**To:** design team
**Subject:** kick-off, six-axis handling robot for tyre packing

We sell handling machines from a catalogue to integrators who equip packing halls. They keep asking for a six-axis industrial robot arm that lifts car tyres off one conveyor and lays them on the next. It must arrive complete: arm, tyre gripper and whatever it stands on. The control cabinet is another team's job and stands apart.

**What it has to do**
- Payload 20 kg, gripper included, centred 140 mm ahead of the tool flange, in any pose.
- Reach 1,719 mm from the main vertical axis to the wrist centre.
- Tyres of 640 to 655 mm and up to 10 kg. They lie flat on conveyors 500 mm high, centred up to 1,500 mm from the main axis, and stay flat throughout the move.
- At least 300 degrees of turn about the main axis. Speed at least 150 deg/s on the first three axes and 300 deg/s on the wrist axes.
- Repeatability 0.1 mm.
- A power or air failure must drop neither arm nor tyre.

**What it has to fit**
- Tool flange to ISO 9409-1-63-4-M6.
- Floor contact within 750 x 700 mm; complete mass at most 400 kg.
- It is tied to its neighbour stations near the floor. Their bolting faces stand 1,101 mm ahead and to the left of the main axis, and 1,481 mm to the right. Each has two M10 holes 80 mm apart.
- A fork truck must be able to lift the arm: tines up to 120 x 35 mm, at 380 mm centres.
- Supply: 400 V three-phase, 5 kW; 24 V; air at 6 bar. Dusty indoor halls, IP54.

**Business**
- 400 a year.
- Manufacturing cost at most 15,000 euros without the cabinet.

Processes and suppliers are open.

## Design

## What the tyre asks of the wrist

The flange lies 100 mm ahead of the wrist centre, so the payload loads the bending axis J5 with 20 x 9.81 x 0.24 = 47 N m. A 52 N m strain-wave unit carries that, with a little left for the wrist's own imbalance.

The tyre is the harder case. The pads must reach down beside its tread, so its middle hangs 493 mm below the flange. Held out level, 10 kg at 593 mm from the wrist centre would ask 58 N m before the gripper's own weight. A larger unit would thicken the wrist and load every axis behind it. These tyres stay flat, so the loaded gripper hangs, and the controller keeps it within 30 degrees of plumb at rest, and tilt and sideways acceleration together under 0.5 g.

## Reach, and why the arm stands on a table

The links give 150 + 760 + √(795² + 150²) = 1,719 mm. With the jaw 20 mm above a 500 mm conveyor, the wrist centre is at 1,218 mm. An arm bolted to the floor has its shoulder at 430 mm and reaches 150 + √(1,569² − 788²) = 1,507 mm there. That is the brief's limit with the elbow straight. A 420 mm table raises the figure to 1,675 mm.

The table is welded from sawn box section and laser-cut plate, with a 25 mm top. A cast pedestal would need a large pattern and would add mass, so cost and weight decide for the weldment. The top is 530 mm square, and the feet spread to 661 x 625 mm. J2's peak torque of 3,500 N m alone puts 3,500 / 0.585 = 6 kN on the outer anchor rows, shared by two feet; the sideways force of an upright arm adds to it. Three box-section bars tie the table to its neighbours.

## Six drives, and what each must hold

Stretched out, the payload asks 20 x 9.81 x 1.81 = 355 N m of J2, and the links an estimated 530 more. The reducer is rated at 1,400, and its motor gives 14.3 x 145 = 2,070. J3 holds 206 N m of payload and about 130 of links, against 550; its motor gives 6.2 x 121 = 750.

J1 carries no weight, only inertia. With an estimated 150 kg m² stretched out, 1,000 N m reaches 180 deg/s in 0.5 s; the motor gives 9.5 x 140 = 1,330. J4 sees the wrist's 47 N m against 98, and its motor gives 1.9 x 75 = 142. J6's 33 N m holds 20 kg at 168 mm off its axis, and its motor gives 1.27 x 50 = 64. J5's identical torque through 100 to 1 gives 127.

The J3 motor could sit at the shoulder and work through a parallel link. Its 6.35 kg at the elbow cost J2 only 6.35 x 9.81 x 0.76 = 47 N m, less trouble than a second link with its bearings, so it stays at the elbow.

J1 and J4 need open centres for cables. J1's motor therefore stands 100 mm off the axis and drives a hollow cycloidal reducer through 20 and 80 teeth. J4's motor drives its hollow unit by a toothed belt. J5's motor lies across the forearm, 165 mm behind the axis, because J6's motor fills the wrist.

## Taking the backlash out of J1

Grinding the gear flanks would cost a process that 400 pairs a year hardly justify. Each gear is cut 0.08 mm thin and left as hardened. The motor's pilot sits in a ring with 0.3 mm eccentricity, which is turned until 0.04 mm of backlash remains at the wheel's tightest place. At the wrist centre that is 0.04 / 80 / 35 x 1,719 = 0.025 mm, and more where the wheel's runout opens the mesh.

## A one-sided arm in aluminium

A forked lower arm would need a second shoulder bearing where J2's motor lies on the axis. A single hollow arm bolted to the reducer's output leaves that side free.

In iron, the arm's estimated 12 kg would become 32. That adds about 65 N m at J2 and brings the machine from 362 to 382 kg, before elbow, forearm and wrist follow. These four links are A356 castings, heat-treated to T6. Base and turret sit low and take the stops' blows, so they are ductile iron.

J1's stop is a 28 mm C45 pin, 160 mm from the axis. The drive's peak pushes it with 2,450 / 0.16 = 15.3 kN at a lever of about 41 mm, which bends it with nearly 300 MPa. A full-speed crash bends the pin for good, and it is then renewed. J2, J3 and J5 land on polyurethane.

## Cables that twist instead of bend

Robot cable accepts 180 degrees of twist a metre. J1 turns 170 degrees each way, so at least 945 mm of each line lies free, most of it in a loop on a plastic floor in the base. J4's leads coil loosely in the forearm tube, with over 1,000 mm free. J6's leads coil beside J5, with over 725 mm for 130 degrees. The gripper's hoses run outside, where they can be changed. With them fitted, J4 and J6 are kept to about a quarter turn each way.

## A gripper that stays shut

A 32 mm cylinder at 5 bar presses with 0.5 x 804 = 402 N. Two rubber pads at a friction of 0.6 hold 483 N, nearly five times a 10 kg tyre. The pads stand 666 mm apart and close by 50. The valve shuts the gripper with its coil off, and a pilot-operated check valve on the cylinder keeps the pressure in if a hose bursts.

## Making 400 a year

Die-casting tools for links this size would not pay back, so the castings are sand-cast, with drafted walls and 3 mm of stock on most machined faces. Plates and sheet parts are laser-cut, motor brackets milled, the table's sections sawn, round parts turned. Motors, reducers, bearings, belts, valves and cylinder are bought, which spares us precision gearing beyond one gear pair.

## Closing the joints, and opening them again

Locating pins are pressed into the bare links, so no press force passes through a reducer's bearings. J4's is the exception: an anvil reaches its output through the holes in the case's back wall. The order is table, base with J1's reducer and turret, shoulder drive, J1's motor, lower arm, elbow from the bench, forearm, wrist, gripper.

The forearm's screws and J4's drive go in through the elbow's rear mouth. Side covers open J5's belt and J6's plugs. Each axis has a gauge hole on either link for resetting zero, and each open reducer has a grease inlet and a vent.

## Verdict against the brief

- **Payload 20 kg at 140 mm:** met, 47 N m plus under 2 for the wrist's imbalance (1.6 kg within 0.1 m), against 52. The gripper's estimated 9 kg and a tyre make 19; to be weighed.
- **Reach:** met, 1,719 mm; 1,675 mm over the conveyor.
- **Tyres:** met on grip force. The frame springs an estimated 13 mm of the stroke, and at the controller's limits the loaded gripper takes nearly all of J5's 52 N m, so the diameter range and J5's load are to be tested.
- **Turn:** met, 340 degrees against 300.
- **Speed:** met unloaded, 180, 180 and 190 deg/s, then 360, 360 and 550. J2's motor runs at 4,350 of 4,500 rpm and J5's at its full 6,000. With a tyre, J4 and J5 may gain only 120 deg/s each second, so they won't reach 300 in a normal move. The limit of 0.5 g holds J1 to √(4.9 / 1.5) = 1.8 rad/s, or 104 deg/s, at 1,500 mm. Missed when loaded. For J1's 150 deg/s the path program first draws the tyre in to 4.9 / 2.62² = 0.71 m from the main axis. J4 and J5 have no use for 300 there: a flat tyre asks no turn of J4, and on the way in, with the wrist centre at 1,218 mm, the forearm's slope goes from 21 to 38 degrees, so J5 turns only 17. J2 or J3 at 150 would pull a tyre at 1,500 mm outward with 9.3 or 5.4 m/s², over the 4.9. The miss stays open: the buyer must say whether these speeds count with a tyre; if so, J5 needs a larger reducer.
- **Repeatability:** to be tested.
- **Power or air failure:** every axis has a brake; J2's holds 12 x 145 = 1,740 N m against 885. J4's and J5's may slip if power fails at speed. The cabinet must therefore store enough energy for its drives and 24 V to brake the arm to rest before the brakes drop; how much is to be worked out with its team. Missed until that is settled; the stop is then to be tested. If the air fails, the check valve keeps the tyre gripped; how long it stays tight is to be tested.
- **Flange, ties, fork tines:** met; four M6 on 63 mm; bars ending at 265 + 836 = 1,101 and 265 + 1,216 = 1,481 mm; the pockets are 130 x 40 mm inside, at 380 mm centres. Half the machine, 1.8 kN at 60 mm, bends their 185 x 8 mm bracket with 54 MPa, against 235.
- **Floor contact and mass:** floor contact met, 661 x 625 mm within 750 x 700. The estimated 362 kg leave under a tenth to 400, so the first machine is to be weighed.
- **5 kW:** to be tested. The motors' ratings add up to 8.2 kW, so the path must not ask for all at once; the cabinet must cap their sum, and the cycle time that leaves is to be worked out.
- **24 V and air:** met; the brakes take 3.2 of 5 A, the valves 0.4 of 4 A, the cylinder 5 of 6 bar.
- **IP54:** gaskets, O-rings and lip seals are in place; to be tested.
- **Cost:** not costed; suppliers' prices for 400 a year must be summed against 15,000 euros before release. The welded table, sand castings, unground gear flanks and bought drives serve it.

One risk stays open: J1's and J3's reducers are asked for more torque than standard units of 220 and 159 mm usually give. A supplier must confirm both ratings.

Still open, and not yet in the model below:
- **Stored energy for a power cut:** holds up release.
- **Speed with a tyre:** a larger J5 reducer, if the buyer asks for these speeds when loaded.

design.py (build123d, millimetres) builds the pieces and their assembly, and ends with product, the parts list, where each made piece names the folder of its shop programs. Its other words: bodies: what moves as one, the first standing still; joins: how the copies of a body hold; joints: a tree, each at 0 in the pose drawn; flexible: thin and springy; stops: copies that meet at the end of a range; couples: gears, screws, belts and cables; cables: drawn only; order: each copy with the way it comes from, and how far; show: about six seconds of the product at work; stands: false if it is held, hung or bolted down; mounted: what a wall, door or bench holds; yearly: how many are made in a year; spec: the ratings, loads, sizes and flows of such a product; drives: what moves each axis; tools: tool points with their payload. Part 1 of 6:

FILE: design.py
"""Six-axis handling robot, 20 kg, 1719 mm reach, on its table, with valve plate and clamp gripper."""

import math
from bisect import bisect
from collections import namedtuple
from functools import cache
from itertools import accumulate

from build123d import *


# ---------------------------------------------------------------- axes and pose
TABLE_H = 420
SHOULDER_OUT, SHOULDER_UP = 150, 430  # J2 from J1 and from the base's face
ARM_L = 760  # J2 to J3
ELBOW_UP = 150  # J3 to J4
FOREARM_L = 795  # to the wrist centre
FLANGE_L = 100  # wrist centre to flange face
LEAN_BACK, ELBOW_DOWN, WRIST_DOWN = 44, 65, 69  # J2, J3 and J5 from their zeros
J1_RANGE, J4_RANGE, J5_RANGE, J6_RANGE = 170, 180, 130, 360  # each way
J2_FORWARD, J2_BACK, J3_UP, J3_DOWN = 150, 90, 150, 80

BASE = Pos(0, 0, TABLE_H)  # base and turret
ARM = BASE * Plane((0, SHOULDER_OUT, SHOULDER_UP), (0, 0, 1), (1, 0, 0)).location * Rot(0, 0, LEAN_BACK)  # x to the elbow, z along J2
ELBOW = ARM * Pos(ARM_L, 0, 0) * Rot(0, 0, -90 - ELBOW_DOWN)  # x forward, y up, z along J3
FOREARM = ELBOW * Pos(0, ELBOW_UP, 0) * Rot(-90, 0, 0)  # x along J4, y along J5
WRIST = FOREARM * Pos(FOREARM_L, 0, 0) * Rot(0, WRIST_DOWN, 0)  # x along J6
TOOL = WRIST * Plane((FLANGE_L, 0, 0), (0, -1, 0), (-1, 0, 0)).location  # on the flange's face, z into the wrist

# ---------------------------------------------------------------- shop sizes
STOCK = 3  # on the machined faces of castings
DRAFT = 1.5
FIT = 0.04  # a pilot's play, off the shaft
GASKET_SHEET, GASKET_T, BLOCK_R = 1.5, 1.2, 2  # a gasket as cut, and squeezed by a fifth
PITCH = {3: 0.5, 4: 0.7, 5: 0.8, 6: 1, 8: 1.25, 10: 1.5, 12: 1.75, 16: 2}
CLEAR = {3: 3.4, 4: 4.5, 5: 5.5, 6: 6.6, 8: 9, 10: 11, 16: 18}
HEAD = {3: (5.5, 2.5), 4: (7, 3), 5: (8.5, 4), 6: (10, 5), 8: (13, 6), 10: (16, 8), 16: (24, 14)}  # ISO 4762: diameter, key
SINK = {4: 8, 5: 10, 6: 11, 8: 14, 10: 18}  # counterbores, 0.6 deeper than the head
KEY = {11: (4, 1.5), 14: (5, 2), 16: (5, 2), 22: (6, 2.5)}  # DIN 6885 by shaft: width, height over the shaft
CORD, CORD_GROOVE, CORD_DEPTH = 2, 2.7, 1.5  # O-rings and their face grooves
SCALLOP_D, COVER_SEAT, COVER_WALL = 12, 5, 4  # round the screws of cast covers
GAUGE_HOLE = (5, 5)  # each axis has one on either link; a gauge with two pins enters both at the axis's zero
DIAMOND_PLAY, DIAMOND_LAND = 0.06, 0.3  # a diamond pin clocks what a pilot or a round dowel places: its head's play, its lands as a share of its size
DIAMOND_PRESS = 0.02  # in the through holes of table and spool, a diamond pin hangs by a p6 shank
DOWEL_VENT = 4  # lets the air out under a hub's dowel, and takes a drift
BOND_DEPTH = 10  # of the M4 holes for earth lugs

UP = (Align.CENTER, Align.CENTER, Align.MIN)
ORIGIN, FLIP = Location(), Rot(180, 0, 0)


def facing(point, normal, x_dir=None):
    """A place on a face, with z along the outward normal."""
    return Plane(point, x_dir or ((0, 1, 0) if normal[0] else (1, 0, 0)), normal).location


def spots(place, *points):
    return [place * Pos(*point) for point in points]


def polar(radius, angle):
    return radius * math.cos(math.radians(angle)), radius * math.sin(math.radians(angle))


def circle(place, pcd, count, start=0):
    return spots(place, *(polar(pcd / 2, start + 360 * k / count) for k in range(count)))


def corners(place, w, h):
    return spots(place, *((i * w / 2, j * h / 2) for i, j in ((1, 1), (-1, 1), (-1, -1), (1, -1))))


def lifted(places, z):
    return [place * Pos(0, 0, z) for place in places]


# A machined feature, from its mouth down along -z of each place. kind: drill, tap, tap through, ream, seat (round, flat floor),
# pocket or face (d is width, height, corner radius). core: the hole that is there before; lead: the chamfer at the mouth;
# point: the drill's point stays under a reamed hole.
Cut = namedtuple("Cut", "kind places d depth core lead point", defaults=(0, 0, False))
REAM_STOCK, DRILL_POINT = 0.3, 0.3  # on the diameter; its length as a share of the drill


def faced(place, d, core=0, stock=STOCK):
    """Takes the stock off a round or oblong face."""
    return Cut("face" if isinstance(d, tuple) else "seat", [place * Pos(0, 0, stock + 0.5)], d, stock + 0.5, core)


def spot_pad(place, w, h, stock=STOCK):
    return faced(place, (w, h, 10), stock=stock)._replace(kind="pocket")


def spot_faced(places, d, high):
    return Cut("plunge" if high > 4 * d else "seat", lifted(places, high), d, high)


def sunk(places, m, through):
    """Counterbores and clearance holes for cap screws."""
    return [Cut("seat", places, SINK[m], m + 0.6), Cut("drill", places, CLEAR[m], through)]


def gauge_hole(axis, angle, radius, z):
    """A mastering hole that points at the z of a place."""
    return Cut("ream", [axis * Rot(0, 0, angle) * facing((radius, 0, z), (1, 0, 0))], *GAUGE_HOLE, point=True)


# ---------------------------------------------------------------- bought drives
# Reducers. z = 0 is the case's seat; the pilot goes down into the housing, and the output looks up.
Reducer = namedtuple("Reducer", "od pcd n m pilot pilot_l flange tall out_d out_pcd out_n out_m in_d bore dowel")
J1_UNIT = Reducer(220, 200, 16, 8, 178, 14, 26, 66, 160, 124, 12, 10, 76, 54, 8)
J2_UNIT = Reducer(220, 200, 16, 8, 178, 44, 26, 28, 160, 124, 12, 10, 36, 0, 8)
J3_UNIT = Reducer(159, 144, 12, 6, 124, 30, 25, 25, 108, 84, 10, 8, 30, 0, 6)
J4_UNIT = Reducer(134, 122, 12, 5, 104, 21, 15, 15, 88, 62, 8, 6, 42, 29, 5)  # its output is bolted through, from behind
J5_UNIT = Reducer(84, 74, 8, 4, 64, 10, 8.5, 20, 56, 42, 6, 5, 14, 0, 4)  # its output looks down, through the pilot
J6_UNIT = Reducer(90, 79, 8, 4, 66, 11, 12, 12, 60, 51, 8, 4, 22, 0, 4)
OPEN_UNITS = (J1_UNIT, J2_UNIT, J3_UNIT)  # these run in their housing's grease, between O-rings; the others are sealed
OUT_PROUD, OUT_RECESS = 6, 4  # an output stands so far over its case, and so deep in its link
J1_RATIO, J2_RATIO, J3_RATIO, J4_RATIO, J5_RATIO, J6_RATIO = 35, 145, 121, 50, 100, 50

# Servo motors. z = 0 is the flange's face, the shaft looks up, the sockets along +y.
# Those that are shut in have flying leads instead, which leave a low outlet (width, radius of its top) along the motor.
Motor = namedtuple("Motor", "frame corner pcd m flange pilot pilot_l shaft shaft_l stack brake encoder cap_d socket outlet", defaults=(None,))
J1_MOTOR = Motor(130, 83, 145, 8, 12, 110, 6, 22, 55, 88, 36, 60, 80, 30)
J2_MOTOR = Motor(130, 83, 145, 8, 12, 110, 6, 22, 55, 170, 58, 44, 76, 30)
J3_MOTOR = Motor(90, 57, 100, 6, 10, 80, 3, 16, 40, 120, 40, 36, 64, 0, (20, 53))
J4_MOTOR = Motor(60, 39, 70, 4, 7, 50, 3, 14, 30, 72, 28, 17, 52, 0, (16, 37))
J5_MOTOR = Motor(60, 39, 70, 4, 7, 50, 3, 14, 30, 62, 30, 22, 52, 4)
J6_MOTOR = Motor(55, 31, 46, 4, 10, 30, 3, 11, 25, 60, 26, 18, 48, 0, (13, 32))  # round flange, tapped from the front
OUTLET_L = 14

# HTD 5M belts and pulleys
BELT_PITCH, BELT_W, BELT_BACK, BELT_LAND = 5, 9, 1.1, 0.57
BELT_TOOTH = [(1.5, 0), (1.15, 1.3), (0.5, 1.95)]  # half a tooth: along the belt, depth
SMALL_TEETH, LARGE_TEETH, J4_BELT_TEETH, J5_BELT_TEETH = 24, 36, 53, 90
PULLEY_W, PULLEY_HUB, PULLEY_GAP = 14, 6, 11  # over the flanges; hub's length; from the motor's face
J4_CENTRES, J5_CENTRES = 56.7, 165
BELT_OUT = PULLEY_GAP + PULLEY_HUB + PULLEY_W / 2  # motor's face to the belt's middle


def out_z(unit):
    return unit.tall + OUT_PROUD


def case_holes(seat, unit):
    return circle(seat, unit.pcd, unit.n, 180 / unit.n)


def out_holes(face, unit):
    return circle(face, unit.out_pcd, unit.out_n, 180 / unit.out_n)


def out_dowel(face, unit):
    return spots(face, (unit.out_pcd / 2, 0))


def dowel_depth(unit):
    """How far the output's dowel goes into each side."""
    return 10 if unit in OPEN_UNITS else 5


def dowel_hole(face, unit):
    return Cut("ream", out_dowel(face, unit), unit.dowel, dowel_depth(unit) + 0.5)


def motor_holes(face, motor):
    return circle(face, motor.pcd, 4, 45)


def hub_cuts(floor, unit, wall):
    """Bolt holes and the dowel's stepped seat in a link that sits on a reducer's output."""
    return [Cut("drill", out_holes(floor, unit), CLEAR[unit.out_m], wall), dowel_hole(floor, unit)._replace(point=True),
            Cut("drill", out_dowel(floor, unit), DOWEL_VENT, wall)]


# ---------------------------------------------------------------- table
TABLE_W, TOP_T, FOOT_T = 530, 25, 10
LEG, RAIL, TIE = (40, 70), (40, 50), (50, 40)  # box sections
TUBE_WALL, TUBE_R = 4, 6
LEG_X, LEG_Y = (TABLE_W - LEG[0]) / 2, (TABLE_W - LEG[1]) / 2
LEG_L, SIDE_L, CROSS_L = TABLE_H - TOP_T - FOOT_T, TABLE_W - 2 * LEG[1], TABLE_W - 2 * LEG[0]
RAIL_Z, STRETCHER_Z = TABLE_H - TOP_T - RAIL[1] / 2, 128
FOOT, FOOT_X, ANCHORS, ANCHOR_D = (125, 165), 268, (85, 125), 14
GUSSET_T, TOP_GUSSET, FOOT_GUSSET = 8, (75, 90), (55, 75)
TIE_SLEEVE_D = 16  # keeps a bolt from crushing the stretcher
TIE_L, LONG_TIE_L = 820, 1200  # the bars end at the next stations, which are left out
TIE_PLATE, TIE_BOLTS, TIE_AT = (110, 60, 8), 80, 135
LONG_TIE_Y, LONG_TIE_Z = 210, 178  # on the front right leg

# ---------------------------------------------------------------- base
BASE_W, BASE_CORNER, BASE_FOOT, BASE_RELIEF = 300, 35, 25, 6
BASE_BOLTS, BASE_DOWEL_D, BASE_DOWELS = 230, 12, [(0, 138), (-138, 80)]
BASE_DOWEL_L, BASE_DOWEL_PROUD, BASE_PIN_LAND = 24, 10, 2.5  # a round dowel places the base, and a diamond pin with the lands of DIN 6321 C clocks it
BASE_PIN_TURN = math.degrees(math.atan2(BASE_DOWELS[0][1] - BASE_DOWELS[1][1], BASE_DOWELS[0][0] - BASE_DOWELS[1][0]))  # its lands lie across the line to the dowel
DRUM_R, SKIRT_R, SEAM_Z, SEAM_GAP = 121, 133, 222, 2
DECK_Z, DECK_T = 150, 15  # the J1 output stands on the deck
WELL_R = 112.5
SIDE_BOX_X, SIDE_BOX_W, SIDE_BOX_Z, SIDE_WINDOW = -138, 128, 68, (96, 54, 10)
REAR_BOX_Y, REAR_BOX_W, REAR_BOX_TOP, REAR_BOX_Z, REAR_WINDOW = -190, 166, 150, 88, (132, 92, 12)
POCKET_PAD_X, POCKET_PAD_Z = 130, 142
# J1's stop: the drive's peak bends the pin with 300 MPa, which it bears. A crash at full speed bends it by about 20 mm under 31 kN;
# the pin is then renewed. That and the press fit put 255 MPa on the boss, whose ductile iron, GJS-500-7, yields at 320.
STOP_Y, STOP_BOSS, STOP_BOSS_Z, STOP_PIN_D, STOP_PIN_L = -160, (78, 89, 20), 205, 28, 50
STOP_SOCKET, STOP_SLEEVE_BORE, STOP_SLEEVE_D = 50, 27, 36  # the sleeve is stretched over the pin
SEAM_SEAL = (J1_UNIT.od, 232, 7)  # shuts the well, and runs on the reducer's case
CLAMP_POST_L, PILLAR_L, CLIP_OUT, CLIP_T = 50, 22, 25, 2  # the harness is clamped in P-clips on standoffs, on both sides of J1
BASE_CLIP, TURRET_CLIP, POST_CLIP_BORE, HOSE_CLIP, CONDUIT_D, LEAD_CLIP = 37, 26, 26, 32, 22, 9  # bores
BASE_CLIP_OUT, LEAD_CLIP_OUT = 28, 15
J1_TUBE_D, J1_TUBE_BORE, J1_TUBE_L, J1_TUBE_FLANGE = 50, 45, 156, 4
LINER_WALL, LINER_LIP = 2, 3  # a plastic liner hangs in the tube, and stands over both of its rims
FLOOR_D, FLOOR_T, FLOOR_Z, FLOOR_PCD = 253, 3, 8, 240  # the harness's slack loop slides on a plastic floor
# From the base's clamp the harness makes one and a half loose turns, and rises into the tube. Over 945 mm of each line lie free up to the
# turret's bush, so J1 asks under 180 degrees a metre of it. The loose braided sleeve round the loop is left out
# The bends: toward which side (0 right, 90 down), radius, angle
J1_LOOP = [(14, 52, 81), (167, 52, 43), (172, 76, 98), (145, 91, 217), (145, 52, 100), (205, 52, 116), (333, 53, 39)]
ZERO_PAD, ZERO_PAD_AT = (84, 46, 6), 232  # one on each side of the turning seam, for the zero mark
GREASE_THREAD = (10, 1)


def zero_pad(z):
    return Rot(0, 0, ZERO_PAD_AT) * facing((DRUM_R + 2, 0, z), (1, 0, 0))


def grease_inlet(seat, angle, rim, wall, d, to):
    """A plugged gallery, d across, runs in the wall under a reducer's output from the link's rim to the radius to, and comes up there in a pocket."""
    port = seat * Rot(0, 0, angle) * facing((rim, 0, -wall / 2), (1, 0, 0))
    return [Cut("tap", [port], GREASE_THREAD, 11), Cut("drill", [port], d, rim - to - 3), Cut("seat", [seat * Pos(*polar(to, angle))], 12, (wall + d + 1) / 2)]


J1_SEAT = facing((0, 0, SEAM_Z), (0, 0, -1))
J1_OUT = J1_SEAT * Pos(0, 0, out_z(J1_UNIT))
BASE_UNDER = facing((0, 0, 0), (0, 0, -1))
DECK_UNDER = facing((0, 0, DECK_Z - DECK_T), (0, 0, -1))
SIDE_FACE = facing((SIDE_BOX_X, 0, SIDE_BOX_Z), (-1, 0, 0), (0, -1, 0))
FLOOR_SEAT = facing((0, 0, FLOOR_Z), (0, 0, -1))
REAR_FACE = facing((0, REAR_BOX_Y, REAR_BOX_Z), (0, -1, 0))
POCKET_PADS = [Rot(0, 0, turn) * facing((POCKET_PAD_X, 0, POCKET_PAD_Z), (1, 0, 0)) for turn in (0, 180)]
STOP_SEAT = Pos(0, STOP_Y, STOP_BOSS_Z)
BASE_CLAMP = facing((-BASE_CLIP_OUT, -100, REAR_BOX_Z + REAR_WINDOW[1] / 2), (0, 0, -1))
BASE_EARTH = facing((-48, -86, REAR_BOX_Z + REAR_WINDOW[1] / 2), (0, 0, -1), (0, -1, 0))
BASE_HOLES = corners(Pos(0, 0, BASE_FOOT - 2), BASE_BOLTS, BASE_BOLTS)
LID, LID_SCREWS = (124, 78, 3), (111, 65)
PANEL, PANEL_SCREWS = (162, 120, 4), (148, 106)
POCKET_BOLTS = [(-28, 0), (28, 0)]
# Grease goes into each cycloidal reducer under its output, and leaves by a vent on the motor's side.
J1_INLET = grease_inlet(Pos(0, 0, DECK_Z), 90, DRUM_R + 2, DECK_T, 9, 35)
BASE_CUTS = {
    "under": [faced(BASE_UNDER, (BASE_W + 10, BASE_W + 10, 0)), faced(DECK_UNDER, 146, 40, 3), Cut("seat", [DECK_UNDER], J1_TUBE_D - 1, DECK_T + 1, 40, 1),
              Cut("drill", corners(BASE_UNDER, BASE_BOLTS, BASE_BOLTS), CLEAR[16], BASE_FOOT), Cut("ream", [p * FLIP for p in spots(ORIGIN, *BASE_DOWELS)], BASE_DOWEL_D, 12),
              Cut("seat", [BASE_UNDER], FLOOR_D + 1, FLOOR_Z, 226), Cut("tap", circle(FLOOR_SEAT, FLOOR_PCD, 4, 45), 4, 9)],
    "top": [faced(Pos(0, 0, SEAM_Z - SEAM_GAP), 2 * DRUM_R + 6, 2 * WELL_R - 4), faced(Pos(0, 0, DECK_Z + OUT_RECESS), 190, 40),
            Cut("seat", [Pos(0, 0, SEAM_Z - SEAM_GAP)], SEAM_SEAL[1], SEAM_SEAL[2], 2 * WELL_R - 2, 0.5),
            Cut("seat", [Pos(0, 0, DECK_Z + OUT_RECESS)], J1_UNIT.out_d, OUT_RECESS, 40, 0.8), *hub_cuts(Pos(0, 0, DECK_Z), J1_UNIT, DECK_T),
            Cut("seat", [Pos(0, 0, DECK_Z)], J1_TUBE_D, DECK_T + 1, J1_TUBE_D - 1, 0.3), spot_faced(BASE_HOLES, 32, 4),
            spot_faced([STOP_SEAT], STOP_SLEEVE_D + 4, 4), Cut("seat", [STOP_SEAT], STOP_PIN_D, STOP_SOCKET, 0, 0.5)],
    "left": [spot_pad(SIDE_FACE * Pos(0, 3), SIDE_BOX_W + 12, 90, 6), Cut("tap", corners(SIDE_FACE, *LID_SCREWS), 5, 10)],
    "pads": [Cut("tap", [p for seat in POCKET_PADS for p in spots(seat, *POCKET_BOLTS)], 10, 15), Cut("tap", [BASE_CLAMP], 6, 11),
             Cut("tap", [BASE_EARTH], 4, BOND_DEPTH), gauge_hole(ORIGIN, 45, DRUM_R + 0.5, SEAM_Z - 19)],
    "rear": [faced(REAR_FACE, (REAR_BOX_W + 20, 180, 0)), Cut("tap", corners(REAR_FACE, *PANEL_SCREWS), 5, 10)],
}
PLUG, PLUG_WINDOW, PLUG_SCREWS, PLUG_LEVERS = (43, 93, 30), (35, 66, 3), (32, 83), 57  # power: heavy connector, size 10B
ROUND_FLANGE, ROUND_SCREWS, ROUND_SHELL = 50.8, (39.7, 39.7), 44.5  # signals: flange socket, MIL-DTL-5015 size 28; its plug's nut is 50 across
PANEL_TOP = REAR_FACE * Pos(0, 0, GASKET_T + PANEL[2])
PLUG_AT, ROUND_AT, AIR_AT, USER_AT, EARTH_AT = (39, 0), (-34, 18), (-52, -28), (-18, -28), (5, 32)
EARTH_WASHER_T, EARTH_LUG = 1, (8, 0.8, 11)  # the lug: from the screw to its barrel, thickness, height
CELLS_AT, CELL_PEGS = [(7, 11), (7, -11)], (10.425, 27.375)  # Bulgin BX0123 holders, from their plus pins
BATTERY_BOARD, BATTERY_SCREWS, BOARD_T, BOARD_GAP = (88, 48), (80, 40), 1.6, 12
LOOP, LOOP_WALL, LOOP_L, LOOP_X, LOOP_Y, LOOP_Z = (140, 50), 5, 25, 190, 75, 186  # fork-lift pockets
FORK_T = 8

# ---------------------------------------------------------------- turret
TURRET_TOP, CHAMBER_R, CHAMBER_TOP = 290, 86, 275
# The flanks stay as hardened. Each gear is thinned by BACKLASH, so that the pair runs free until its centres close by 0.22.
# The motor's pilot sits in an eccentric ring, which moves it by up to ECCENTRIC each way. The ring is turned until 0.04 of backlash
# is left at the wheel's tightest place (0.03 mm at full reach), and is locked by a set screw, which takes up its play toward the wheel.
MODULE, PINION_TEETH, GEAR_TEETH, BACKLASH = 2, 20, 80, 0.08
MESH_RING_D, MESH_RING_H, MESH_RING_PLAY, ECCENTRIC = 118, 9, 0.16, 0.3
GEAR_CENTRES = MODULE * (PINION_TEETH + GEAR_TEETH) / 2
GEAR_Z, GEAR_W, GEAR_RECESS, GEAR_PCD = 251, 18, 3, 65
J1_MOTOR_Z, BLISTER_R, PINION_ROOM_R = 335, 38, 27
RING_R, RING_X, J2_SEAT_X, J2_MOTOR_X = 113, 96, 125, 30
UPRIGHT_X, UPRIGHT_T = 66, 30
J1_SEAL = (J1_TUBE_D, 72, 8)
COLLAR_D, COLLAR_BORE, COLLAR_TOP, J1_BUSH_L = 64, 48, 302, 10  # a rubber bush in this collar roofs the cable tube
# The lines through J1: diameter, and place in the bush.
Way = namedtuple("Way", "d at")
J1_WAYS = {"J1 motor": Way(12, (-12.3, 2)), "J2 motor": Way(12, (-2.5, 12.2)), "J1 encoder": Way(5, (-11, 11.5)), "J2 encoder": Way(5, (8, 13)),
           "power": Way(12, (-1.2, -5)), "signal": Way(12, (11.2, -5)), "air": Way(8, (5, 4)), "tool": Way(6, (12.3, 4.2)), "earth": Way(4, (-2, 4))}
J1_MOTOR_FACE = Pos(-GEAR_CENTRES, 0, J1_MOTOR_Z)
MESH_SEAT = J1_MOTOR_FACE * Pos(0, ECCENTRIC)
MESH_LOCK = MESH_SEAT * facing((-MESH_RING_D / 2, 0, -MESH_RING_H / 2), (-1, 0, 0))
RATING_SEAT, RATING_PLATE, RATING_SCREWS = zero_pad(256), (76, 38, 1), [(-32, 0), (32, 0)]
J2_SEAT = facing((J2_SEAT_X, SHOULDER_OUT, SHOULDER_UP), (1, 0, 0))
J2_MOTOR_FACE = facing((J2_MOTOR_X, SHOULDER_OUT, SHOULDER_UP), (-1, 0, 0))
STOP_PAD, STOP_SCREWS = facing((0, DRUM_R + 3, 258), (0, 1, 0)), (50, 20)
STOP_FOOT, STOP_NOSE, STOP_BLOCK_H = (72, 13), (14, 42), 40  # the stop block's width and height over its pad
TURRET_CLAMP = Pos(10, 60, TURRET_TOP) * Rot(0, 0, 180)
POST_PAD, POST_SCREWS = Pos(0, -72, TURRET_TOP + 2), [(-12, 0), (12, 0)]
# Old grease leaves J1's gear room by the first vent, and air by the second, high in the pinion's blister.
J1_VENTS = [facing((0, -DRUM_R, 257), (0, -1, 0)), Pos(-GEAR_CENTRES, 0) * Rot(0, 0, 200) * facing((BLISTER_R + 5, 0, 283), (1, 0, 0))]
J2_VENTS = [J2_SEAT * Rot(0, 0, a) * facing((96, 0, -57), (1, 0, 0)) for a in (76, 112)]
TURRET_CUTS = {
    "under": [faced(J1_SEAT, 2 * DRUM_R + 34, 2 * CHAMBER_R - 2), Cut("seat", [J1_SEAT], J1_UNIT.pilot, J1_UNIT.pilot_l + 1, 2 * CHAMBER_R - 2, 0.5),
              Cut("tap", case_holes(J1_SEAT, J1_UNIT), 8, 15), faced(facing((0, 0, CHAMBER_TOP), (0, 0, -1)), 84, 46, 2.5),
              Cut("seat", [facing((0, 0, CHAMBER_TOP), (0, 0, -1))], J1_SEAL[1], J1_SEAL[2] + 0.5, 46, 0.8),
              Cut("seat", [facing((0, 0, CHAMBER_TOP + J1_SEAL[2]), (0, 0, -1))], J1_TUBE_D + 4, 9, 46)],
    "top": [spot_pad(J1_MOTOR_FACE, 140, 140), Cut("seat", [MESH_SEAT], MESH_RING_D, MESH_RING_H, 90, 0.5),
            Cut("tap through", motor_holes(J1_MOTOR_FACE, J1_MOTOR), 8, 16), spot_pad(POST_PAD, 60, 46),
            Cut("tap", spots(POST_PAD, *POST_SCREWS), 6, 10)],
    "right": [faced(J2_SEAT, 2 * RING_R + 3, 2 * CHAMBER_R - 2), Cut("seat", [J2_SEAT], J2_UNIT.pilot, J2_UNIT.pilot_l + 1, 2 * CHAMBER_R - 2, 0.5),
              Cut("tap", case_holes(J2_SEAT, J2_UNIT), 8, 15)],
    "left": [faced(J2_MOTOR_FACE, 182, 96), Cut("seat", [J2_MOTOR_FACE], J2_MOTOR.pilot, 7, 96, 0.5), Cut("tap", motor_holes(J2_MOTOR_FACE, J2_MOTOR), 8, 15)],
    "stop": [Cut("tap", corners(STOP_PAD, *STOP_SCREWS), 8, 18), Cut("tap", [TURRET_CLAMP], 6, 11),
             gauge_hole(ORIGIN, 45, DRUM_R - 0.5, SEAM_Z + 11), gauge_hole(J2_SEAT, -15, RING_R, -15),
             Cut("tap through", lifted([MESH_LOCK], 7), 4, 7), Cut("tap", spots(RATING_SEAT, *RATING_SCREWS), 3, 7)],
}
GREASE_CUTS = [Cut("tap through", vents, GREASE_THREAD, wall) for vents, wall in ((J1_VENTS[:1], 37), (J1_VENTS[1:], 17), (J2_VENTS, 16))]

# ---------------------------------------------------------------- lower arm
ARM_MID, ARM_WALL = 172, 10  # its parting plane
ARM_ROWS = [(x, y0, y1, z0, z1, (3.5, 5), mid) for x, y0, y1, z0, z1, mid in [
    (15, -96, 102, 159, 228, ARM_MID), (60, -80, 114, 159, 228, ARM_MID), (125, -55, 122, 158, 226, ARM_MID), (200, -37, 128, 153, 221, ARM_MID),
    (360, -21, 132, 140, 209, ARM_MID), (480, -27, 124, 130, 200, ARM_MID), (600, -45, 103, 122, 180, 152), (640, -52, 93, 120, 167, 143),
    (685, -59, 81, 119, 151, 135), (748, -66, 64, 119, 146, 133)]]
Hub = namedtuple("Hub", "x r face floor mid top mouth spot unit")
SHOULDER_HUB = Hub(0, 112, 155, 175, ARM_MID, 234, 78, 146, J2_UNIT)
ELBOW_HUB = Hub(ARM_L, 80, 115, 133, 133, 152, 52, 101, J3_UNIT)
PRESSURE_RING_T = 4  # steel under the hubs' screws; it leaves 150 MPa on the casting
ARM_EARTH = Pos(-24, 0, SHOULDER_HUB.floor)
ARM_SEAM = [(x, y1 - 6, y1 + 3, ARM_MID - 4, ARM_MID + 4, 2) for x, _, y1, *_ in ARM_ROWS[2:6]]  # a bead on the parting, along the rear edge
ARM_PORT, ARM_PORT_D = facing((632, 112, 147), (*polar(1, 40), 0), (0, 0, 1)), 36  # the harness leaves by the arm's rear edge
CAP_T, GROMMET_D, GROMMET_BORE = 3, 42, 30
# The stops of J2 and J3. A curved block on the arm has a buffer at each end, which lands square and whole on a lug of the next link.
# r: of the buffers; half: the block's angle each way; at: its angle on the arm; swing: its angles in the next link, at the ends of the range.
Stop = namedtuple("Stop", "hub r half at swing lug_t lug_top")
ELBOW_STOP_AT = 152
SHOULDER_STOP = Stop(SHOULDER_HUB, 132, 19, 180, (270 - J2_FORWARD, 270 + J2_BACK), 30, 151)
ELBOW_STOP = Stop(ELBOW_HUB, 100, 25, ELBOW_STOP_AT, (ELBOW_STOP_AT + 90 - J3_UP, ELBOW_STOP_AT + 90 + J3_DOWN), 20, 111)
STOPS, OVERRUN = (SHOULDER_STOP, ELBOW_STOP), 3  # degrees beyond the range
BUFFER_BLOCK, BUFFER, BUFFER_OUT = (32, 36), (30, 20), 20  # width and height; diameter and length; from the block's seat
BUFFER_BOLTS, BUFFER_DOWEL = 20, (10, 30)  # the bolts lie so far to each side of the dowel
BUFFER_TAP = 11  # takes a buffer's stud, and its drill stops short of the bolt's hole


def hub_face(hub):
    return facing((hub.x, 0, hub.face), (0, 0, -1))


def stop_seat(stop):
    return hub_face(stop.hub) * Rot(0, 0, -stop.at)


def stop_bolts(face, stop):
    return spots(face, *(polar(stop.r, way * math.degrees(BUFFER_BOLTS / stop.r)) for way in (1, -1)))


def cap_holes(hub):
    return circle(Pos(hub.x, 0, hub.top), 2 * hub.mouth + 14, 6, 30)


ARM_INLETS = [grease_inlet(hub_face(hub) * Pos(0, 0, -OUT_RECESS), angle, hub.r, hub.floor - hub.face - OUT_RECESS, d, to)
              for hub, angle, d, to in ((SHOULDER_HUB, 90, 9, 19), (ELBOW_HUB, 72, 7, 12))]
ARM_CUTS = {
    "inner": [*(cut for hub in (SHOULDER_HUB, ELBOW_HUB) for cut in (
        faced(hub_face(hub), 2 * hub.r + 1), Cut("seat", [hub_face(hub)], hub.unit.out_d, OUT_RECESS, 0, 0.8),
        *hub_cuts(hub_face(hub) * Pos(0, 0, -OUT_RECESS), hub.unit, hub.floor - hub.face - OUT_RECESS))),
        *(cut for stop in STOPS for cut in (
            spot_pad(stop_seat(stop) * Pos(stop.r - 3, 0), 56, 124), Cut("tap", stop_bolts(stop_seat(stop), stop), 10, 22),
            Cut("ream", [stop_seat(stop) * Pos(stop.r, 0)], BUFFER_DOWEL[0], BUFFER_DOWEL[1] / 2, point=True)))],
    "outer": [cut for hub, kind in ((SHOULDER_HUB, "tap through"), (ELBOW_HUB, "tap")) for cut in (
        faced(Pos(hub.x, 0, hub.top), 2 * hub.r + 6, 2 * hub.mouth - 4), faced(Pos(hub.x, 0, hub.floor), hub.spot, 0, 2), Cut(kind, cap_holes(hub), 4, 12))],
}
ARM_GATE = -148  # a flat where the casting's gate was
ARM_CUTS["outer"] += [Cut("pocket", [Pos(ARM_GATE - 11, 0, ARM_MID + 16)], (22, 70, 10), 37), Cut("tap", [ARM_EARTH], 4, BOND_DEPTH),
                      gauge_hole(ORIGIN, 255, SHOULDER_HUB.r, SHOULDER_HUB.face + 11), gauge_hole(Pos(ARM_L, 0), 30, ELBOW_HUB.r, ELBOW_HUB.face + 9)]

# ---------------------------------------------------------------- elbow
ELBOW_WALL, BARREL_R = 9, 81
J3_SEAT_Z, J3_MOTOR_Z, CONE_Z, CONE_R, CONE_MOUTH = 88, 34, -68, 69, 58
CONE = [(0, CONE_R), (35, 62), (85, 53), (132, 46)]  # the J3 motor's cover: length, radius
J4_SEAT_X, J4_WALL = 205, 15
J4_BARREL = [(-STOCK, 73), (25, 80), (65, 85), (125, 85), (170, 78), (J4_SEAT_X + STOCK, 67.5)]  # x, radius
TAIL_MOUTH, TAIL = 63, [(0, 73), (16, 71), (32, 65), (46, 52)]  # the rear cover: length, radius
FLUTE_D, FLUTE_START, FLUTE_SLOPE, FLUTE_STEP = 14, (72.5, 6), 23, 18  # three on each side of the rear cover
WEB_ROWS = [(4, 20, 165, -52, 52, 4), (60, -30, 170, -66, 66, 3.5), (110, 6, 170, -64, 64, 3.5), (160, 44, 170, -57, 57, 3.5), (203, 76, 170, -40, 40, 3)]
WEB_ROOM_ROWS = [(12, 40, 150, -42, 42, 4), (60, -10, 160, -56, 56, 3.5), (110, 19, 160, -55, 55, 3.5), (160, 54, 160, -48, 48, 4), (189, 73, 160, -36, 36, 3.5)]
J3_SEAT = Pos(0, 0, J3_SEAT_Z)
J3_MOTOR_FACE = facing((0, 0, J3_MOTOR_Z), (0, 0, -1))
CONE_FACE = facing((0, 0, CONE_Z), (0, 0, -1))
J4_SEAT = facing((J4_SEAT_X, ELBOW_UP, 0), (1, 0, 0))
TAIL_FACE = facing((0, ELBOW_UP, 0), (-1, 0, 0))
CABLE_PORT, PORT_WALL, PORT_WAYS = Pos(85, ELBOW_UP, J3_SEAT_Z), 13, [(0, -7), (0, 7)]
BELT_PORT, BELT_PORT_D = Pos(170, 114, 78), 30  # the J4 belt is hooked on and tried through it
EAR_Z, CARRIER_Z, CARRIER_T = -51, -47, 2.5  # an ear in the rear mouth holds the carrier of the junction board
CARRIER_HOLES = [facing((0, ELBOW_UP + y, EAR_Z - 6), (-1, 0, 0)) for y in (-14, 14)]
PILLAR_FACE, PILLARS = facing((120, 240, 0), (0, 1, 0)), (70, 64)
CONE_PCD, TAIL_PCD = 127, 136
TAIL_RELIEF = (2 * TAIL[0][1] + 2, 30)  # clears the rear cover in the J3 barrel
SPACER_L, BRACKET_T, SLOT = 30, 6, 4
J4_JACK = facing((J4_SEAT_X - J4_UNIT.pilot_l - SPACER_L - BRACKET_T / 2, PILLAR_FACE.position.Y, 0), (0, 1, 0))  # its screw pushes the J4 bracket down
ELBOW_CUTS = {
    "right": [faced(J3_SEAT, 2 * BARREL_R + 1, J3_UNIT.pilot - 8), Cut("seat", [J3_SEAT], J3_UNIT.pilot, J3_UNIT.pilot_l + 1, J3_UNIT.pilot - 8, 0.5),
              Cut("tap", case_holes(J3_SEAT, J3_UNIT), 6, 14),
              faced(CABLE_PORT, 66, 34), Cut("seat", [CABLE_PORT], GROMMET_D, PORT_WALL + 4, 34)],
    "left": [faced(CONE_FACE, 2 * CONE_R + 6, 2 * CONE_MOUTH - 4), Cut("tap", circle(CONE_FACE, CONE_PCD, 4, 45), 4, 9), faced(J3_MOTOR_FACE, 115, 68, 2),
             Cut("seat", [J3_MOTOR_FACE], J3_MOTOR.pilot, 4, 68, 0.5), Cut("tap", motor_holes(J3_MOTOR_FACE, J3_MOTOR), 6, 12)],
    "front": [faced(J4_SEAT, 170, J4_UNIT.pilot - 8), Cut("seat", [J4_SEAT], J4_UNIT.pilot, J4_WALL + 1, J4_UNIT.pilot - 8, 0.5), Cut("tap", case_holes(J4_SEAT, J4_UNIT), 5, 12)],
    "rear": [Cut("seat", lifted([TAIL_FACE], TAIL_RELIEF[1]), TAIL_RELIEF[0], TAIL_RELIEF[1] - STOCK - 0.5, TAIL_RELIEF[0] - 12), faced(TAIL_FACE, TAIL_RELIEF[0], -2 * EAR_Z - 4),
             Cut("tap through", circle(TAIL_FACE, TAIL_PCD, 4, 45) + CARRIER_HOLES, 4, 14)],
    "top": [spot_pad(PILLAR_FACE, 116, 110), Cut("tap", corners(PILLAR_FACE, *PILLARS), 6, 12), Cut("tap through", [J4_JACK], 6, 19)],
}
J3_VENT, J3_DRAIN = (Rot(0, 0, a) * facing((r, 0, z), (1, 0, 0)) for a, r, z in ((180, BARREL_R - 0.5, 46), (245, BARREL_R - 2, -13)))  # the drain serves the motor's room
J3_GREASE_CUTS = [Cut("tap through", [J3_VENT], GREASE_THREAD, 46), Cut("tap through", [J3_DRAIN], GREASE_THREAD, 11)]
SPARE_HOLES = [J4_SEAT * Rot(0, 0, a) * facing((r, 0, x - J4_SEAT_X), (1, 0, 0)) for x, r in ((161, 80), (184, 75)) for a in (-81, -64)]  # for a user's bracket; set screws shut them
SPARE_CUTS = [Cut("tap through", SPARE_HOLES, 6, 11)]
ELBOW_GAUGE_CUTS = [gauge_hole(ORIGIN, 120, BARREL_R - 1, J3_SEAT_Z - 10), gauge_hole(J4_SEAT, 90, 72.5, -9)]
J4_BACK = J4_SEAT * Pos(0, 0, -J4_UNIT.pilot_l)
# Taper plugs shut the holes by which the output's screws pass the J4 reducer's back wall
J4_PLUG_THREAD, J4_PLUG_L = (12, 1.5), 10
J4_PLUG_HOLES = out_holes(Pos(0, 0, -J4_UNIT.pilot_l) * FLIP, J4_UNIT)
J4_PORT_THREAD = (8, 1)  # a grease nipple on top of its case, and a vent below
J4_NIPPLE, J4_VENT = (Rot(0, 0, a) * facing((J4_UNIT.od / 2, 0, J4_UNIT.flange / 2), (1, 0, 0)) for a in (0, 180))
SPACERS = [(x, way * y) for x, y in ((0, 43), (-18, 41)) for way in (1, -1)]
J4_BUSH_D = 24  # holds the wrist's cables in the bracket, so that they take J4's turn in the forearm
J4_MOTOR_FACE = J4_BACK * Pos(-J4_CENTRES, 0, -SPACER_L - BRACKET_T)
JUNCTION_BOARD, JUNCTION_SCREWS = (70, 60), (62, 52)
ON_CARRIER = {"board": Pos(8, -60) * Rot(0, 0, -90), "block": Pos(8, -14)}  # x up, y to the rear
TRUNK_SOCKET, BRAKE_SOCKET, ENCODER_SOCKETS = (0, 23), (0, -25), {3: (-16, 0), 4: (-16, 11), 5: (16, 11), 6: (16, 0)}  # on the junction board, by axis
PLUG_BLOCK, PLUG_BLOCK_SCREWS = (44, 14, 18), [(-26, 0), (26, 0)]  # the motors' plugs, beside the board
VALVE_PLATE, VALVE_PLATE_AT = (220, 280, 6), (6, 0)
VALVES_AT, REGULATOR_AT, IO_BOX_AT = [(-58, y) for y in (13, -11, -82, -108)], (-62, 61), (-30, 108)
VALVE, REGULATOR, IO_BOX, IO_SOCKETS = (112, 22, 36), (64, 42, 50), (110, 44, 48), range(-45, 46, 18)
CONDUIT_POST = Pos(84, 62) * Rot(0, 0, 105)  # on the valve plate

# ---------------------------------------------------------------- forearm
ROOT_X, ROOT_WALL = 222, 15
FOREARM_SEAM = (385, 58)  # a groove where the tube meets the fork: x, radius
SIDE_Y, GAP_Y, GAP_X, FORK_R = 66, 47, 685, 59  # side faces; the gap between the cheeks
FOREARM_ROWS = [(x, -y, y, -z, z, n) for x, y, z, n in [
    (ROOT_X - STOCK, 63, 63, 2), (320, 61, 61, 2), (400, 60, 59, 2.1), (440, 67, 61, 3), (484, 76, 61, 6), (600, 76, 60, 6), (730, 76, FORK_R, 6), (FOREARM_L + FORK_R, 76, FORK_R, 6)]]
FOREARM_ROOM_ROWS = [(x, -y, y, -z, z, n) for x, y, z, n in [(241, 53, 53, 2), (400, 51, 50, 2.1), (470, 53, 51, 3), (530, 48, 51, 4), (671, 48, 51, 4)]]
ROOT_FACE = facing((ROOT_X, 0, 0), (-1, 0, 0), (0, 0, 1))
ROOT_FLOOR = ROOT_FACE * Pos(0, 0, -OUT_RECESS)
ROOT_BORE, CORE_HOLE_D, J4_TUBE_FLANGE = 46, 40, (52, 2)
# In the tube, the wrist's four leads make a loose coil round J4's axis. Over 1000 mm of each lie free, so J4 asks under 180 degrees a metre of them.
J4_COIL_X, J4_COIL_R, J4_COIL_PITCH, J4_COIL_START = 340, 40, 56, 140
J4_COIL_ENTRY = [(290, 30, 55), (315, 37, 85)]  # out from the axis: x, radius, angle
BUMPER = (50, 28)  # the head of the plug in the fork's root is J5's stop: the J6 reducer's case meets it 3 degrees beyond the range
DRIVE_SIDE, RING_SIDE = facing((0, -SIDE_Y, 0), (0, -1, 0)), facing((0, SIDE_Y, 0), (0, 1, 0))
J5_SEAT = DRIVE_SIDE * Pos(FOREARM_L, 0, -9)
J5_MOTOR_X, J5_FLOOR = FOREARM_L - J5_CENTRES, 5
J5_MOTOR_FACE = DRIVE_SIDE * Pos(J5_MOTOR_X, 0, -J5_FLOOR)
J5_SLOTS, JACK_X, JACK_BLOCK, JACK_Z, JACK_SCREWS = (98, 48), 548, (14, 38, 11), 6, [(0, -12), (0, 12)]
BEARING, BEARING_SUNK = (60, 78, 10), 6
BEARING_FLOAT = 0.5  # the reducer locates the wrist; the bearing's inner ring may slide so far each way
COVER_R, COVER_X, COVER_H, GASKET_W = 53, 540, 32, 10
COVER_ROWS = [(x, -COVER_R, COVER_R, -h, h, 4, 0) for x, h in [(COVER_X - COVER_R, 20), (570, 27), (610, COVER_H), (740, COVER_H), (FOREARM_L + COVER_R, COVER_H)]]
COVER_SCREWS = [(FOREARM_L + 48, 0), (COVER_X - 48, 0), *((x, side * y) for x, y in ((815, 43.5), (720, 48), (630, 48), (545, 48)) for side in (1, -1))]
HOSE_PAD = Pos(545, 18, 65)
COUPLING_SEAT, COUPLING_L, COUPLING_WAYS = RING_SIDE * Pos(676, 14), 36, [(12, 14), (-11, 11)]  # J6's plugs: place across and diameter
# From a clamp, J6's two leads run side by side in a loose coil round J5's axis. Over 725 mm lie free, so J5 asks under 180 degrees a metre of them.
J6_LEADS, COIL_R, COIL_TURNS, COIL_PITCH, COIL_Z = [(5, 2), (4, -2.5)], 31, 3 + 3 / 8, 5.1, 5.8  # the leads: diameter and place across
COIL_END = [(176, 16, 77), (212, 16, 101), (305, 16, 55)]  # its bends, in and down to the axis
LEAD_CLAMP = RING_SIDE * Pos(734, COIL_R - LEAD_CLIP_OUT) * Rot(0, 0, 90)
# The seats of the reducer and the bearing are bored in line.
J5_BORES = [Cut("seat", [J5_SEAT], J5_UNIT.pilot, 11, 56, 0.5), Cut("seat", [RING_SIDE * Pos(FOREARM_L, 0)], BEARING[1] - 0.02, BEARING_SUNK + BEARING[2], 64, 0.8)]

FOREARM_CUTS = {
    "root": [faced(ROOT_FACE, 132, 38), Cut("seat", [ROOT_FACE], J4_UNIT.out_d, OUT_RECESS, 38, 0.5),
             Cut("seat", [ROOT_FLOOR], *J4_TUBE_FLANGE, 38), Cut("seat", lifted([ROOT_FLOOR], -J4_TUBE_FLANGE[1]), ROOT_BORE, 14, 38),
             Cut("tap through", out_holes(ROOT_FLOOR, J4_UNIT), J4_UNIT.out_m, ROOT_WALL), Cut("ream", out_dowel(ROOT_FLOOR, J4_UNIT), J4_UNIT.dowel, ROOT_WALL + 1)],
    "drive side": [faced(DRIVE_SIDE * Pos(650, 0), (430, 124, 0)), Cut("seat", lifted([J5_SEAT], 9), J5_UNIT.od + 1, 9, 56), J5_BORES[0],
                   Cut("tap through", case_holes(J5_SEAT, J5_UNIT), 4, 10), Cut("pocket", [DRIVE_SIDE * Pos(J5_MOTOR_X - 2, 0)], (128, 74, 8), J5_FLOOR),
                   Cut("tap", corners(J5_MOTOR_FACE, *J5_SLOTS), 4, 9),
                   Cut("tap", spots(DRIVE_SIDE * Pos(JACK_X, 0), *JACK_SCREWS) + spots(DRIVE_SIDE, *COVER_SCREWS), 4, 8)],
    "ring side": [faced(RING_SIDE * Pos(650, 0), (430, 124, 0)), J5_BORES[1],
                  Cut("seat", [RING_SIDE * Pos(FOREARM_L, 0, -13)], 72, 7, 64), Cut("tap", [*spots(RING_SIDE, *COVER_SCREWS), COUPLING_SEAT], 4, 8),
                  Cut("tap", [LEAD_CLAMP], 6, 12)],
}
FOREARM_JIG_CUTS = [Cut("tap through", [HOSE_PAD], 6, 15), gauge_hole(ROOT_FACE, -90, 63, -10), gauge_hole(DRIVE_SIDE * Pos(FOREARM_L, 0), 90, FORK_R - 1, -10)]

# ---------------------------------------------------------------- wrist
WRIST_Y, WRIST_NOSE, WRIST_BORE, WRIST_BACK = 45, 48, 66, -66
WRIST_ROWS = [(WRIST_BACK, -41, 41, -41, 41, 3), (-30, -43, 43, -44, 44, 3), (18, -44, 44, -46, 46, 2.6), (WRIST_NOSE + STOCK, -45, 45, -45.5, 45.5, 2.1)]
WRIST_FRONT = facing((WRIST_NOSE, 0, 0), (1, 0, 0))
WRIST_DRIVE, WRIST_RING = facing((0, -WRIST_Y, 0), (0, -1, 0)), facing((0, WRIST_Y, 0), (0, 1, 0))
# The bearing ring lies flat on the wrist: the bearing centres it, and its screws are tightened after that.
J5_RECESS, J5_GRIP, RING_FLOOR, RING_PCD, RING_L, RING_BORE = 3, 5, 8, 44, 22.5, 22
RING_WAYS = [(3.5, 2.5), (3.5, -3)]  # a rubber bush holds J6's leads in the ring's bore
COIL_CUP_D, COIL_CUP_T, COIL_CUP_BORE, COIL_CUP_L = 72, 1.5, 48, 9  # a plastic cup keeps their coil off ring and circlip
WRIST_CUTS = {
    "front": [faced(WRIST_FRONT, 98, 58), Cut("seat", [WRIST_FRONT], WRIST_BORE + 2 * CORD_GROOVE, CORD_DEPTH, 58),
              Cut("seat", lifted([WRIST_FRONT], -CORD_DEPTH), WRIST_BORE, 11.5, 58, 0.3), Cut("tap", case_holes(WRIST_FRONT, J6_UNIT), 4, 10)],
    "drive side": [faced(WRIST_DRIVE, 80), Cut("seat", [WRIST_DRIVE], J5_UNIT.out_d, J5_RECESS, 0, 0.5), Cut("drill", out_holes(WRIST_DRIVE * Pos(0, 0, -J5_RECESS), J5_UNIT), CLEAR[5], 8),
                   dowel_hole(WRIST_DRIVE * Pos(0, 0, -J5_RECESS), J5_UNIT)],
    "ring side": [faced(WRIST_RING, 80), Cut("seat", [WRIST_RING], RING_BORE, 16),
                  Cut("plunge", out_holes(WRIST_RING, J5_UNIT), SINK[5], 2 * WRIST_Y - J5_RECESS - J5_GRIP),  # lets the J5 screws in, and seats their heads
                  Cut("tap through", circle(WRIST_RING, RING_PCD, 6), 4, 20)],
}
WRIST_GAUGE_CUTS = [gauge_hole(WRIST_DRIVE, 90, 46, -WRIST_Y)]
ADAPTER_L, ADAPTER_WALL = 20, 8.5
J6_SEAT = WRIST_FRONT * Pos(0, 0, ADAPTER_L)
FLANGE_D, FLANGE_PCD, FLANGE_PILOT, FLANGE_PIN = 80, 63, 40, 6  # ISO 9409-1-63-4-M6
FLANGE_T = FLANGE_L - WRIST_NOSE - ADAPTER_L - out_z(J6_UNIT)

# ---------------------------------------------------------------- gripper
SPOOL_H, SPOOL_FLANGE, SPOOL_PCD = 72, 12, 88
BEAM, BEAM_WINDOWS, BEAM_DOWEL = (760, 170, 6), (210, 110, 20), (6, 16)
BEAM_LONGER = 60  # on the finger's side, so that the tyre weighs against jaw and cylinder
BEAM_Z = -SPOOL_H - BEAM[2]
JAW_X, JAW_T, JAW_W, JAW_NECK, JAW_DROP, JAW_WINDOW = 335, 4, 285, 80, 520, (110, 130, 40)
# Two bars on edge run under the beam, and turn down behind the jaw plate as its ribs
BEAM_BAR_T, BEAM_BAR_H, BEAM_BAR_Y, BEAM_BAR_SLOT, RIB_DROP, RIB_END = 10, 40, 75, (80, 18, 9), 425, 18
BEAM_BAR_BOLTS, JAW_BOLTS = range(-280, 341, 124), (20, 140, 260, 335, 410)  # along the beam; down the jaw
CROSS_BAR, CROSS_BAR_DROP, CROSS_BAR_BOLTS = (10, 30, 440), 95, 110
CONDUIT_DROP = 140  # the conduit is clamped there, on a standoff
FINGER_T, FINGER_W, FINGER_DROP, FINGER_BOLTS = 20, (44, 32), 400, (10, 30)
# The pads stand 666 mm apart and close by 50, of which the frame's spring takes 13: they grip tyres of 635 to 660 mm.
# At 5 bar they press with 402 N, and bend the finger with 56 MPa. At a friction of 0.6 they hold 483 N, over four times the tyre's 11 kg.
# They reach down beside the tread of a tyre that lies flat.
GRIP_DROP, CYLINDER, CYLINDER_BORE, CYLINDER_BOLTS, STROKE = 365, (52, 112, 84), 32, (42, 84), 50
ROD_D, GUIDE_RODS, YOKE, YOKE_OUT, PORTS_IN = 16, 78, (26, 104, 12), 14, 11  # two guide rods and their yoke take the load's weight
AIR_BAR = 5  # where the regulator's range ends
GRIP_FORCE = round(AIR_BAR / 10 * math.pi * CYLINDER_BORE ** 2 / 4)
PAD, PAD_R, PAD_LOW, PAD_BOLTS, PAD_RUBBER = (40, 160, 10), 8, 50, [(0, -20), (0, 20)], 5  # its middle lies PAD_LOW under its bolts


# ---------------------------------------------------------------- modelling helpers
def rounded_corners(points):
    """A closed outline as (start, middle, end) of each edge; middle is None on a straight. A third number at a corner is its chamfer, or its radius if negative."""
    turns = []
    for before, point, after in zip(points[-1:] + points, points, points[1:] + points[:1]):
        at, size = Vector(*point[:2]), point[2] if len(point) > 2 else 0
        a, b = (Vector(*before[:2]) - at).normalized(), (Vector(*after[:2]) - at).normalized()
        half = math.radians(a.get_angle(b)) / 2
        back = size if size >= 0 else -size / math.tan(half)
        turns.append((at + a * back, at + (a + b).normalized() * (size - size / math.sin(half)) if size < 0 else None, at + b * back))
    edges = [edge for turn, following in zip(turns, turns[1:] + turns[:1]) for edge in (turn, (turn[2], None, following[0]))]
    return [edge for edge in edges if (edge[0] - edge[2]).length > 1e-6]


def outline(points):
    face = Face(Wire([Edge.make_three_point_arc(a, m, b) if m else Edge.make_line(a, b) for a, m, b in rounded_corners(points)]))
    return face if face.normal_at().Z > 0 else -face


def mirrored(side):
    """An outline that is the same on both sides of y."""
    return outline(side + [(-x, *rest) for x, *rest in side[::-1]])


def oblong(w, h, r=0):
    return outline([(i * w / 2, j * h / 2, -r) for i, j in ((1, 1), (-1, 1), (-1, -1), (1, -1))])


def disc(d):
    return Face(Wire.make_circle(d / 2))


def sector(r0, r1, a0, a1):
    arcs = [Edge.make_three_point_arc(*(polar(r, a) for a in (a0, (a0 + a1) / 2, a1))) for r in (r0, r1)]
    return Face(Wire([*arcs, *(Edge.make_line(polar(r0, a), polar(r1, a)) for a in (a0, a1))]))


def turned(profile, place=ORIGIN, mode=Mode.ADD):
    """Revolves a profile of (radius, z) about the z of a place."""
    return revolve(outline(profile).moved(place * Rot(90, 0, 0)), Axis(place), mode=mode)


def pad(face, place, height, mode=Mode.ADD, taper=0):
    """Extrudes a sketch along the z of a place."""
    return extrude(face.moved(place), height, dir=Axis(place).direction, taper=taper, mode=mode)


def rod(places, d, z0, z1, mode=Mode.ADD):
    with Locations(*lifted(places, z0)):
        Cylinder(d / 2, z1 - z0, align=UP, mode=mode)


def blend(builder, radius, longer=0):
    """Rounds the inside corners that the last feature left."""
    fillet([edge for edge in builder.edges(Select.NEW) if edge.length > longer], radius)


def lean(point, outward, w, h):
    """Gives draft to a face that stands square to the parting: w wide, and h to each side of the point."""
    back = h * math.tan(math.radians(1.1))
    place = Plane(point, outward, Vector(outward).cross(Vector(0, 0, 1))).location
    pad(outline([(0, 0), (-back, h), (2, h), (2, -h), (-back, -h)]), place * Pos(0, 0, -w / 2), w, Mode.SUBTRACT)


def thread_of(cut):
    return cut.d if isinstance(cut.d, tuple) else (cut.d, PITCH[cut.d])


def machine(*lists):
    """Cuts machined features into the part that is being built."""
    for cut in (cut for cuts in lists for cut in cuts):
        if cut.kind in ("face", "pocket"):
            for place in cut.places:
                pad(oblong(*cut.d), place, -cut.depth, Mode.SUBTRACT)
        elif cut.kind.startswith("tap"):
            d, pitch = thread_of(cut)
            rod(cut.places, d, -cut.depth - (cut.kind != "tap"), 1, Mode.SUBTRACT)
            if cut.kind == "tap":
                rod(cut.places, d - pitch, -cut.depth - 2 * pitch, 0, Mode.SUBTRACT)
        else:
            rod(cut.places, cut.d, -cut.depth, 0, Mode.SUBTRACT)
        if cut.point:
            drill = cut.d - REAM_STOCK
            with Locations(*(place * FLIP for place in lifted(cut.places, -cut.depth))):
                Cone(drill / 2, 0, DRILL_POINT * drill, align=UP, mode=Mode.SUBTRACT)
        if cut.lead:
            with Locations(*lifted(cut.places, -cut.lead)):
                Cone(cut.d / 2, cut.d / 2 + cut.lead, cut.lead, align=UP, mode=Mode.SUBTRACT)


Sheet = namedtuple("Sheet", "flat t radius bends")  # bends: (y in the flat, angle); all below the first line stays flat
K_FACTOR = 0.38


def bend_allowance(sheet, angle):
    return math.radians(abs(angle)) * (sheet.radius + K_FACTOR * sheet.t)


def leg_place(sheet, count):
    """Carries the flat's coordinates to the leg beyond so many bends."""
    place = ORIGIN
    for y, angle in sheet.bends[:count]:
        half, z = bend_allowance(sheet, angle) / 2, sheet.t + sheet.radius if angle > 0 else -sheet.radius
        place = place * Pos(0, y - half, z) * Rot(angle, 0, 0) * Pos(0, -y - half, -z)
    return place


def fold(sheet):
    """Extrudes each leg of a bent sheet, and revolves each bend."""
    lines = [-2000, *(y + way * bend_allowance(sheet, angle) / 2 for y, angle in sheet.bends for way in (-1, 1)), 2000]
    strips = [(sheet.flat & oblong(4000, b - a).moved(Pos(0, (a + b) / 2))).faces()[0] for a, b in zip(lines, lines[1:])]
    for k, leg in enumerate(strips[::2]):
        pad(leg, leg_place(sheet, k), sheet.t)
    for k, (strip, (_, angle)) in enumerate(zip(strips[1::2], sheet.bends)):
        box, place = strip.bounding_box(), leg_place(sheet, k)
        section = oblong(box.size.X, sheet.t).moved(place * Pos(box.center().X, box.min.Y, sheet.t / 2) * Rot(90, 0, 0))
        hinge = Axis((0, box.min.Y, sheet.t + sheet.radius if angle > 0 else -sheet.radius), (math.copysign(1, angle), 0, 0))
        revolve(section, hinge.located(place), abs(angle))


def gear_outline(teeth, start=0):
    """Involute teeth, 20 degrees, with one tooth centred on the angle start."""
    pitch_r = MODULE * teeth / 2
    base_r, root_r, tip_r = pitch_r * math.cos(math.radians(20)), pitch_r - 1.25 * MODULE, pitch_r + MODULE
    involute = lambda r: math.degrees(math.tan(a := math.acos(min(base_r / r, 1))) - a)
    half = lambda r: math.degrees((math.pi * MODULE - 2 * BACKLASH) / 4 / pitch_r) + involute(pitch_r) - involute(r)
    edges = []
    for k in range(teeth):
        at = start + 360 * k / teeth
        rise, fall = ([polar(r, at + way * half(r)) for r in (root_r, pitch_r - 0.5, tip_r)] for way in (-1, 1))
        edges += [Edge.make_three_point_arc(*rise), Edge.make_line(rise[2], fall[2]), Edge.make_three_point_arc(*fall),
                  Edge.make_line(fall[0], polar(root_r, at + 360 / teeth - half(root_r)))]
    return Face(Wire(edges))


def section(x, y0, y1, z0, z1, n, mid, slope, side):
    """The outline across X at x: y0 to y1 wide at height mid, z0 to z1 high. n: 2 an ellipse, 3 full, 6 nearly square; (above, below) if they differ. Both halves lean in from mid by slope, the draft."""
    y, half, edges = (y0 + y1) / 2, (y1 - y0) / 2, []
    for high, power in zip((z1 - mid, z0 - mid), n if isinstance(n, tuple) else (n, n)):
        if abs(high) < 1e-6:
            edges.append(Edge.make_line((x, y1, mid), (x, y0, mid)))
            continue
        lean = min(slope * abs(high), 0.6 * half)
        turns = [k * math.pi / 400 for k in range(401)]
        rise = [abs(math.sin(t)) ** (2 / power) if 0 < k < 400 else 0 for k, t in enumerate(turns)]
        fine = [Vector(x, y + (half - lean * r) * math.copysign(abs(math.cos(t)) ** (2 / power), math.cos(t)), mid + high * r) for t, r in zip(turns, rise)]
        run = [0, *accumulate((b - a).length for a, b in zip(fine, fine[1:]))]
        spots = [(bisect(run, s := run[-1] * k / 12) - 1, s) for k in range(1, 12)]
        points = [fine[0], *(fine[i] + (fine[i + 1] - fine[i]) * ((s - run[i]) / (run[i + 1] - run[i])) for i, s in spots), fine[-1]]
        ways = [Vector(0, -lean, way * high).normalized() * (run[-1] / 12) for way in (1, -1)]
        edges.append(Edge.make_spline(points, ways, parameters=list(range(13)), scale=False))
    return Wire([edges[side < 0], Edge.make_line((x, y0, mid), (x, y1, mid))] if side else edges)


def rounded(s, depth, how):
    """Rows that close the end s over depth: a "dome", a barrel about "y" or "z" (which narrows at its tip, for draft), or "flat" with an edge of that radius."""
    x, y0, y1, z0, z1, n, mid = s
    y, out = (y0 + y1) / 2, []
    for f in (0.12, 0.2, 0.3, 0.4, 0.5, 0.6, 0.7, 0.8, 0.87, 0.93, 0.97, 0.99, 1):
        fy, fz = {"dome": (f, f), "y": (1, f), "z": (f, 1 - (1 - f) ** 4 * 1.3), "flat": (1, 1)}[how]
        edge = abs(depth) * (1 - f) * (how == "flat")
        out.append((x + depth * (1 - math.sqrt(1 - f * f)), y + (y0 - y) * fy + edge, y + (y1 - y) * fy - edge, mid + (z0 - mid) * fz + edge, mid + (z1 - mid) * fz - edge, n, mid))
    return out
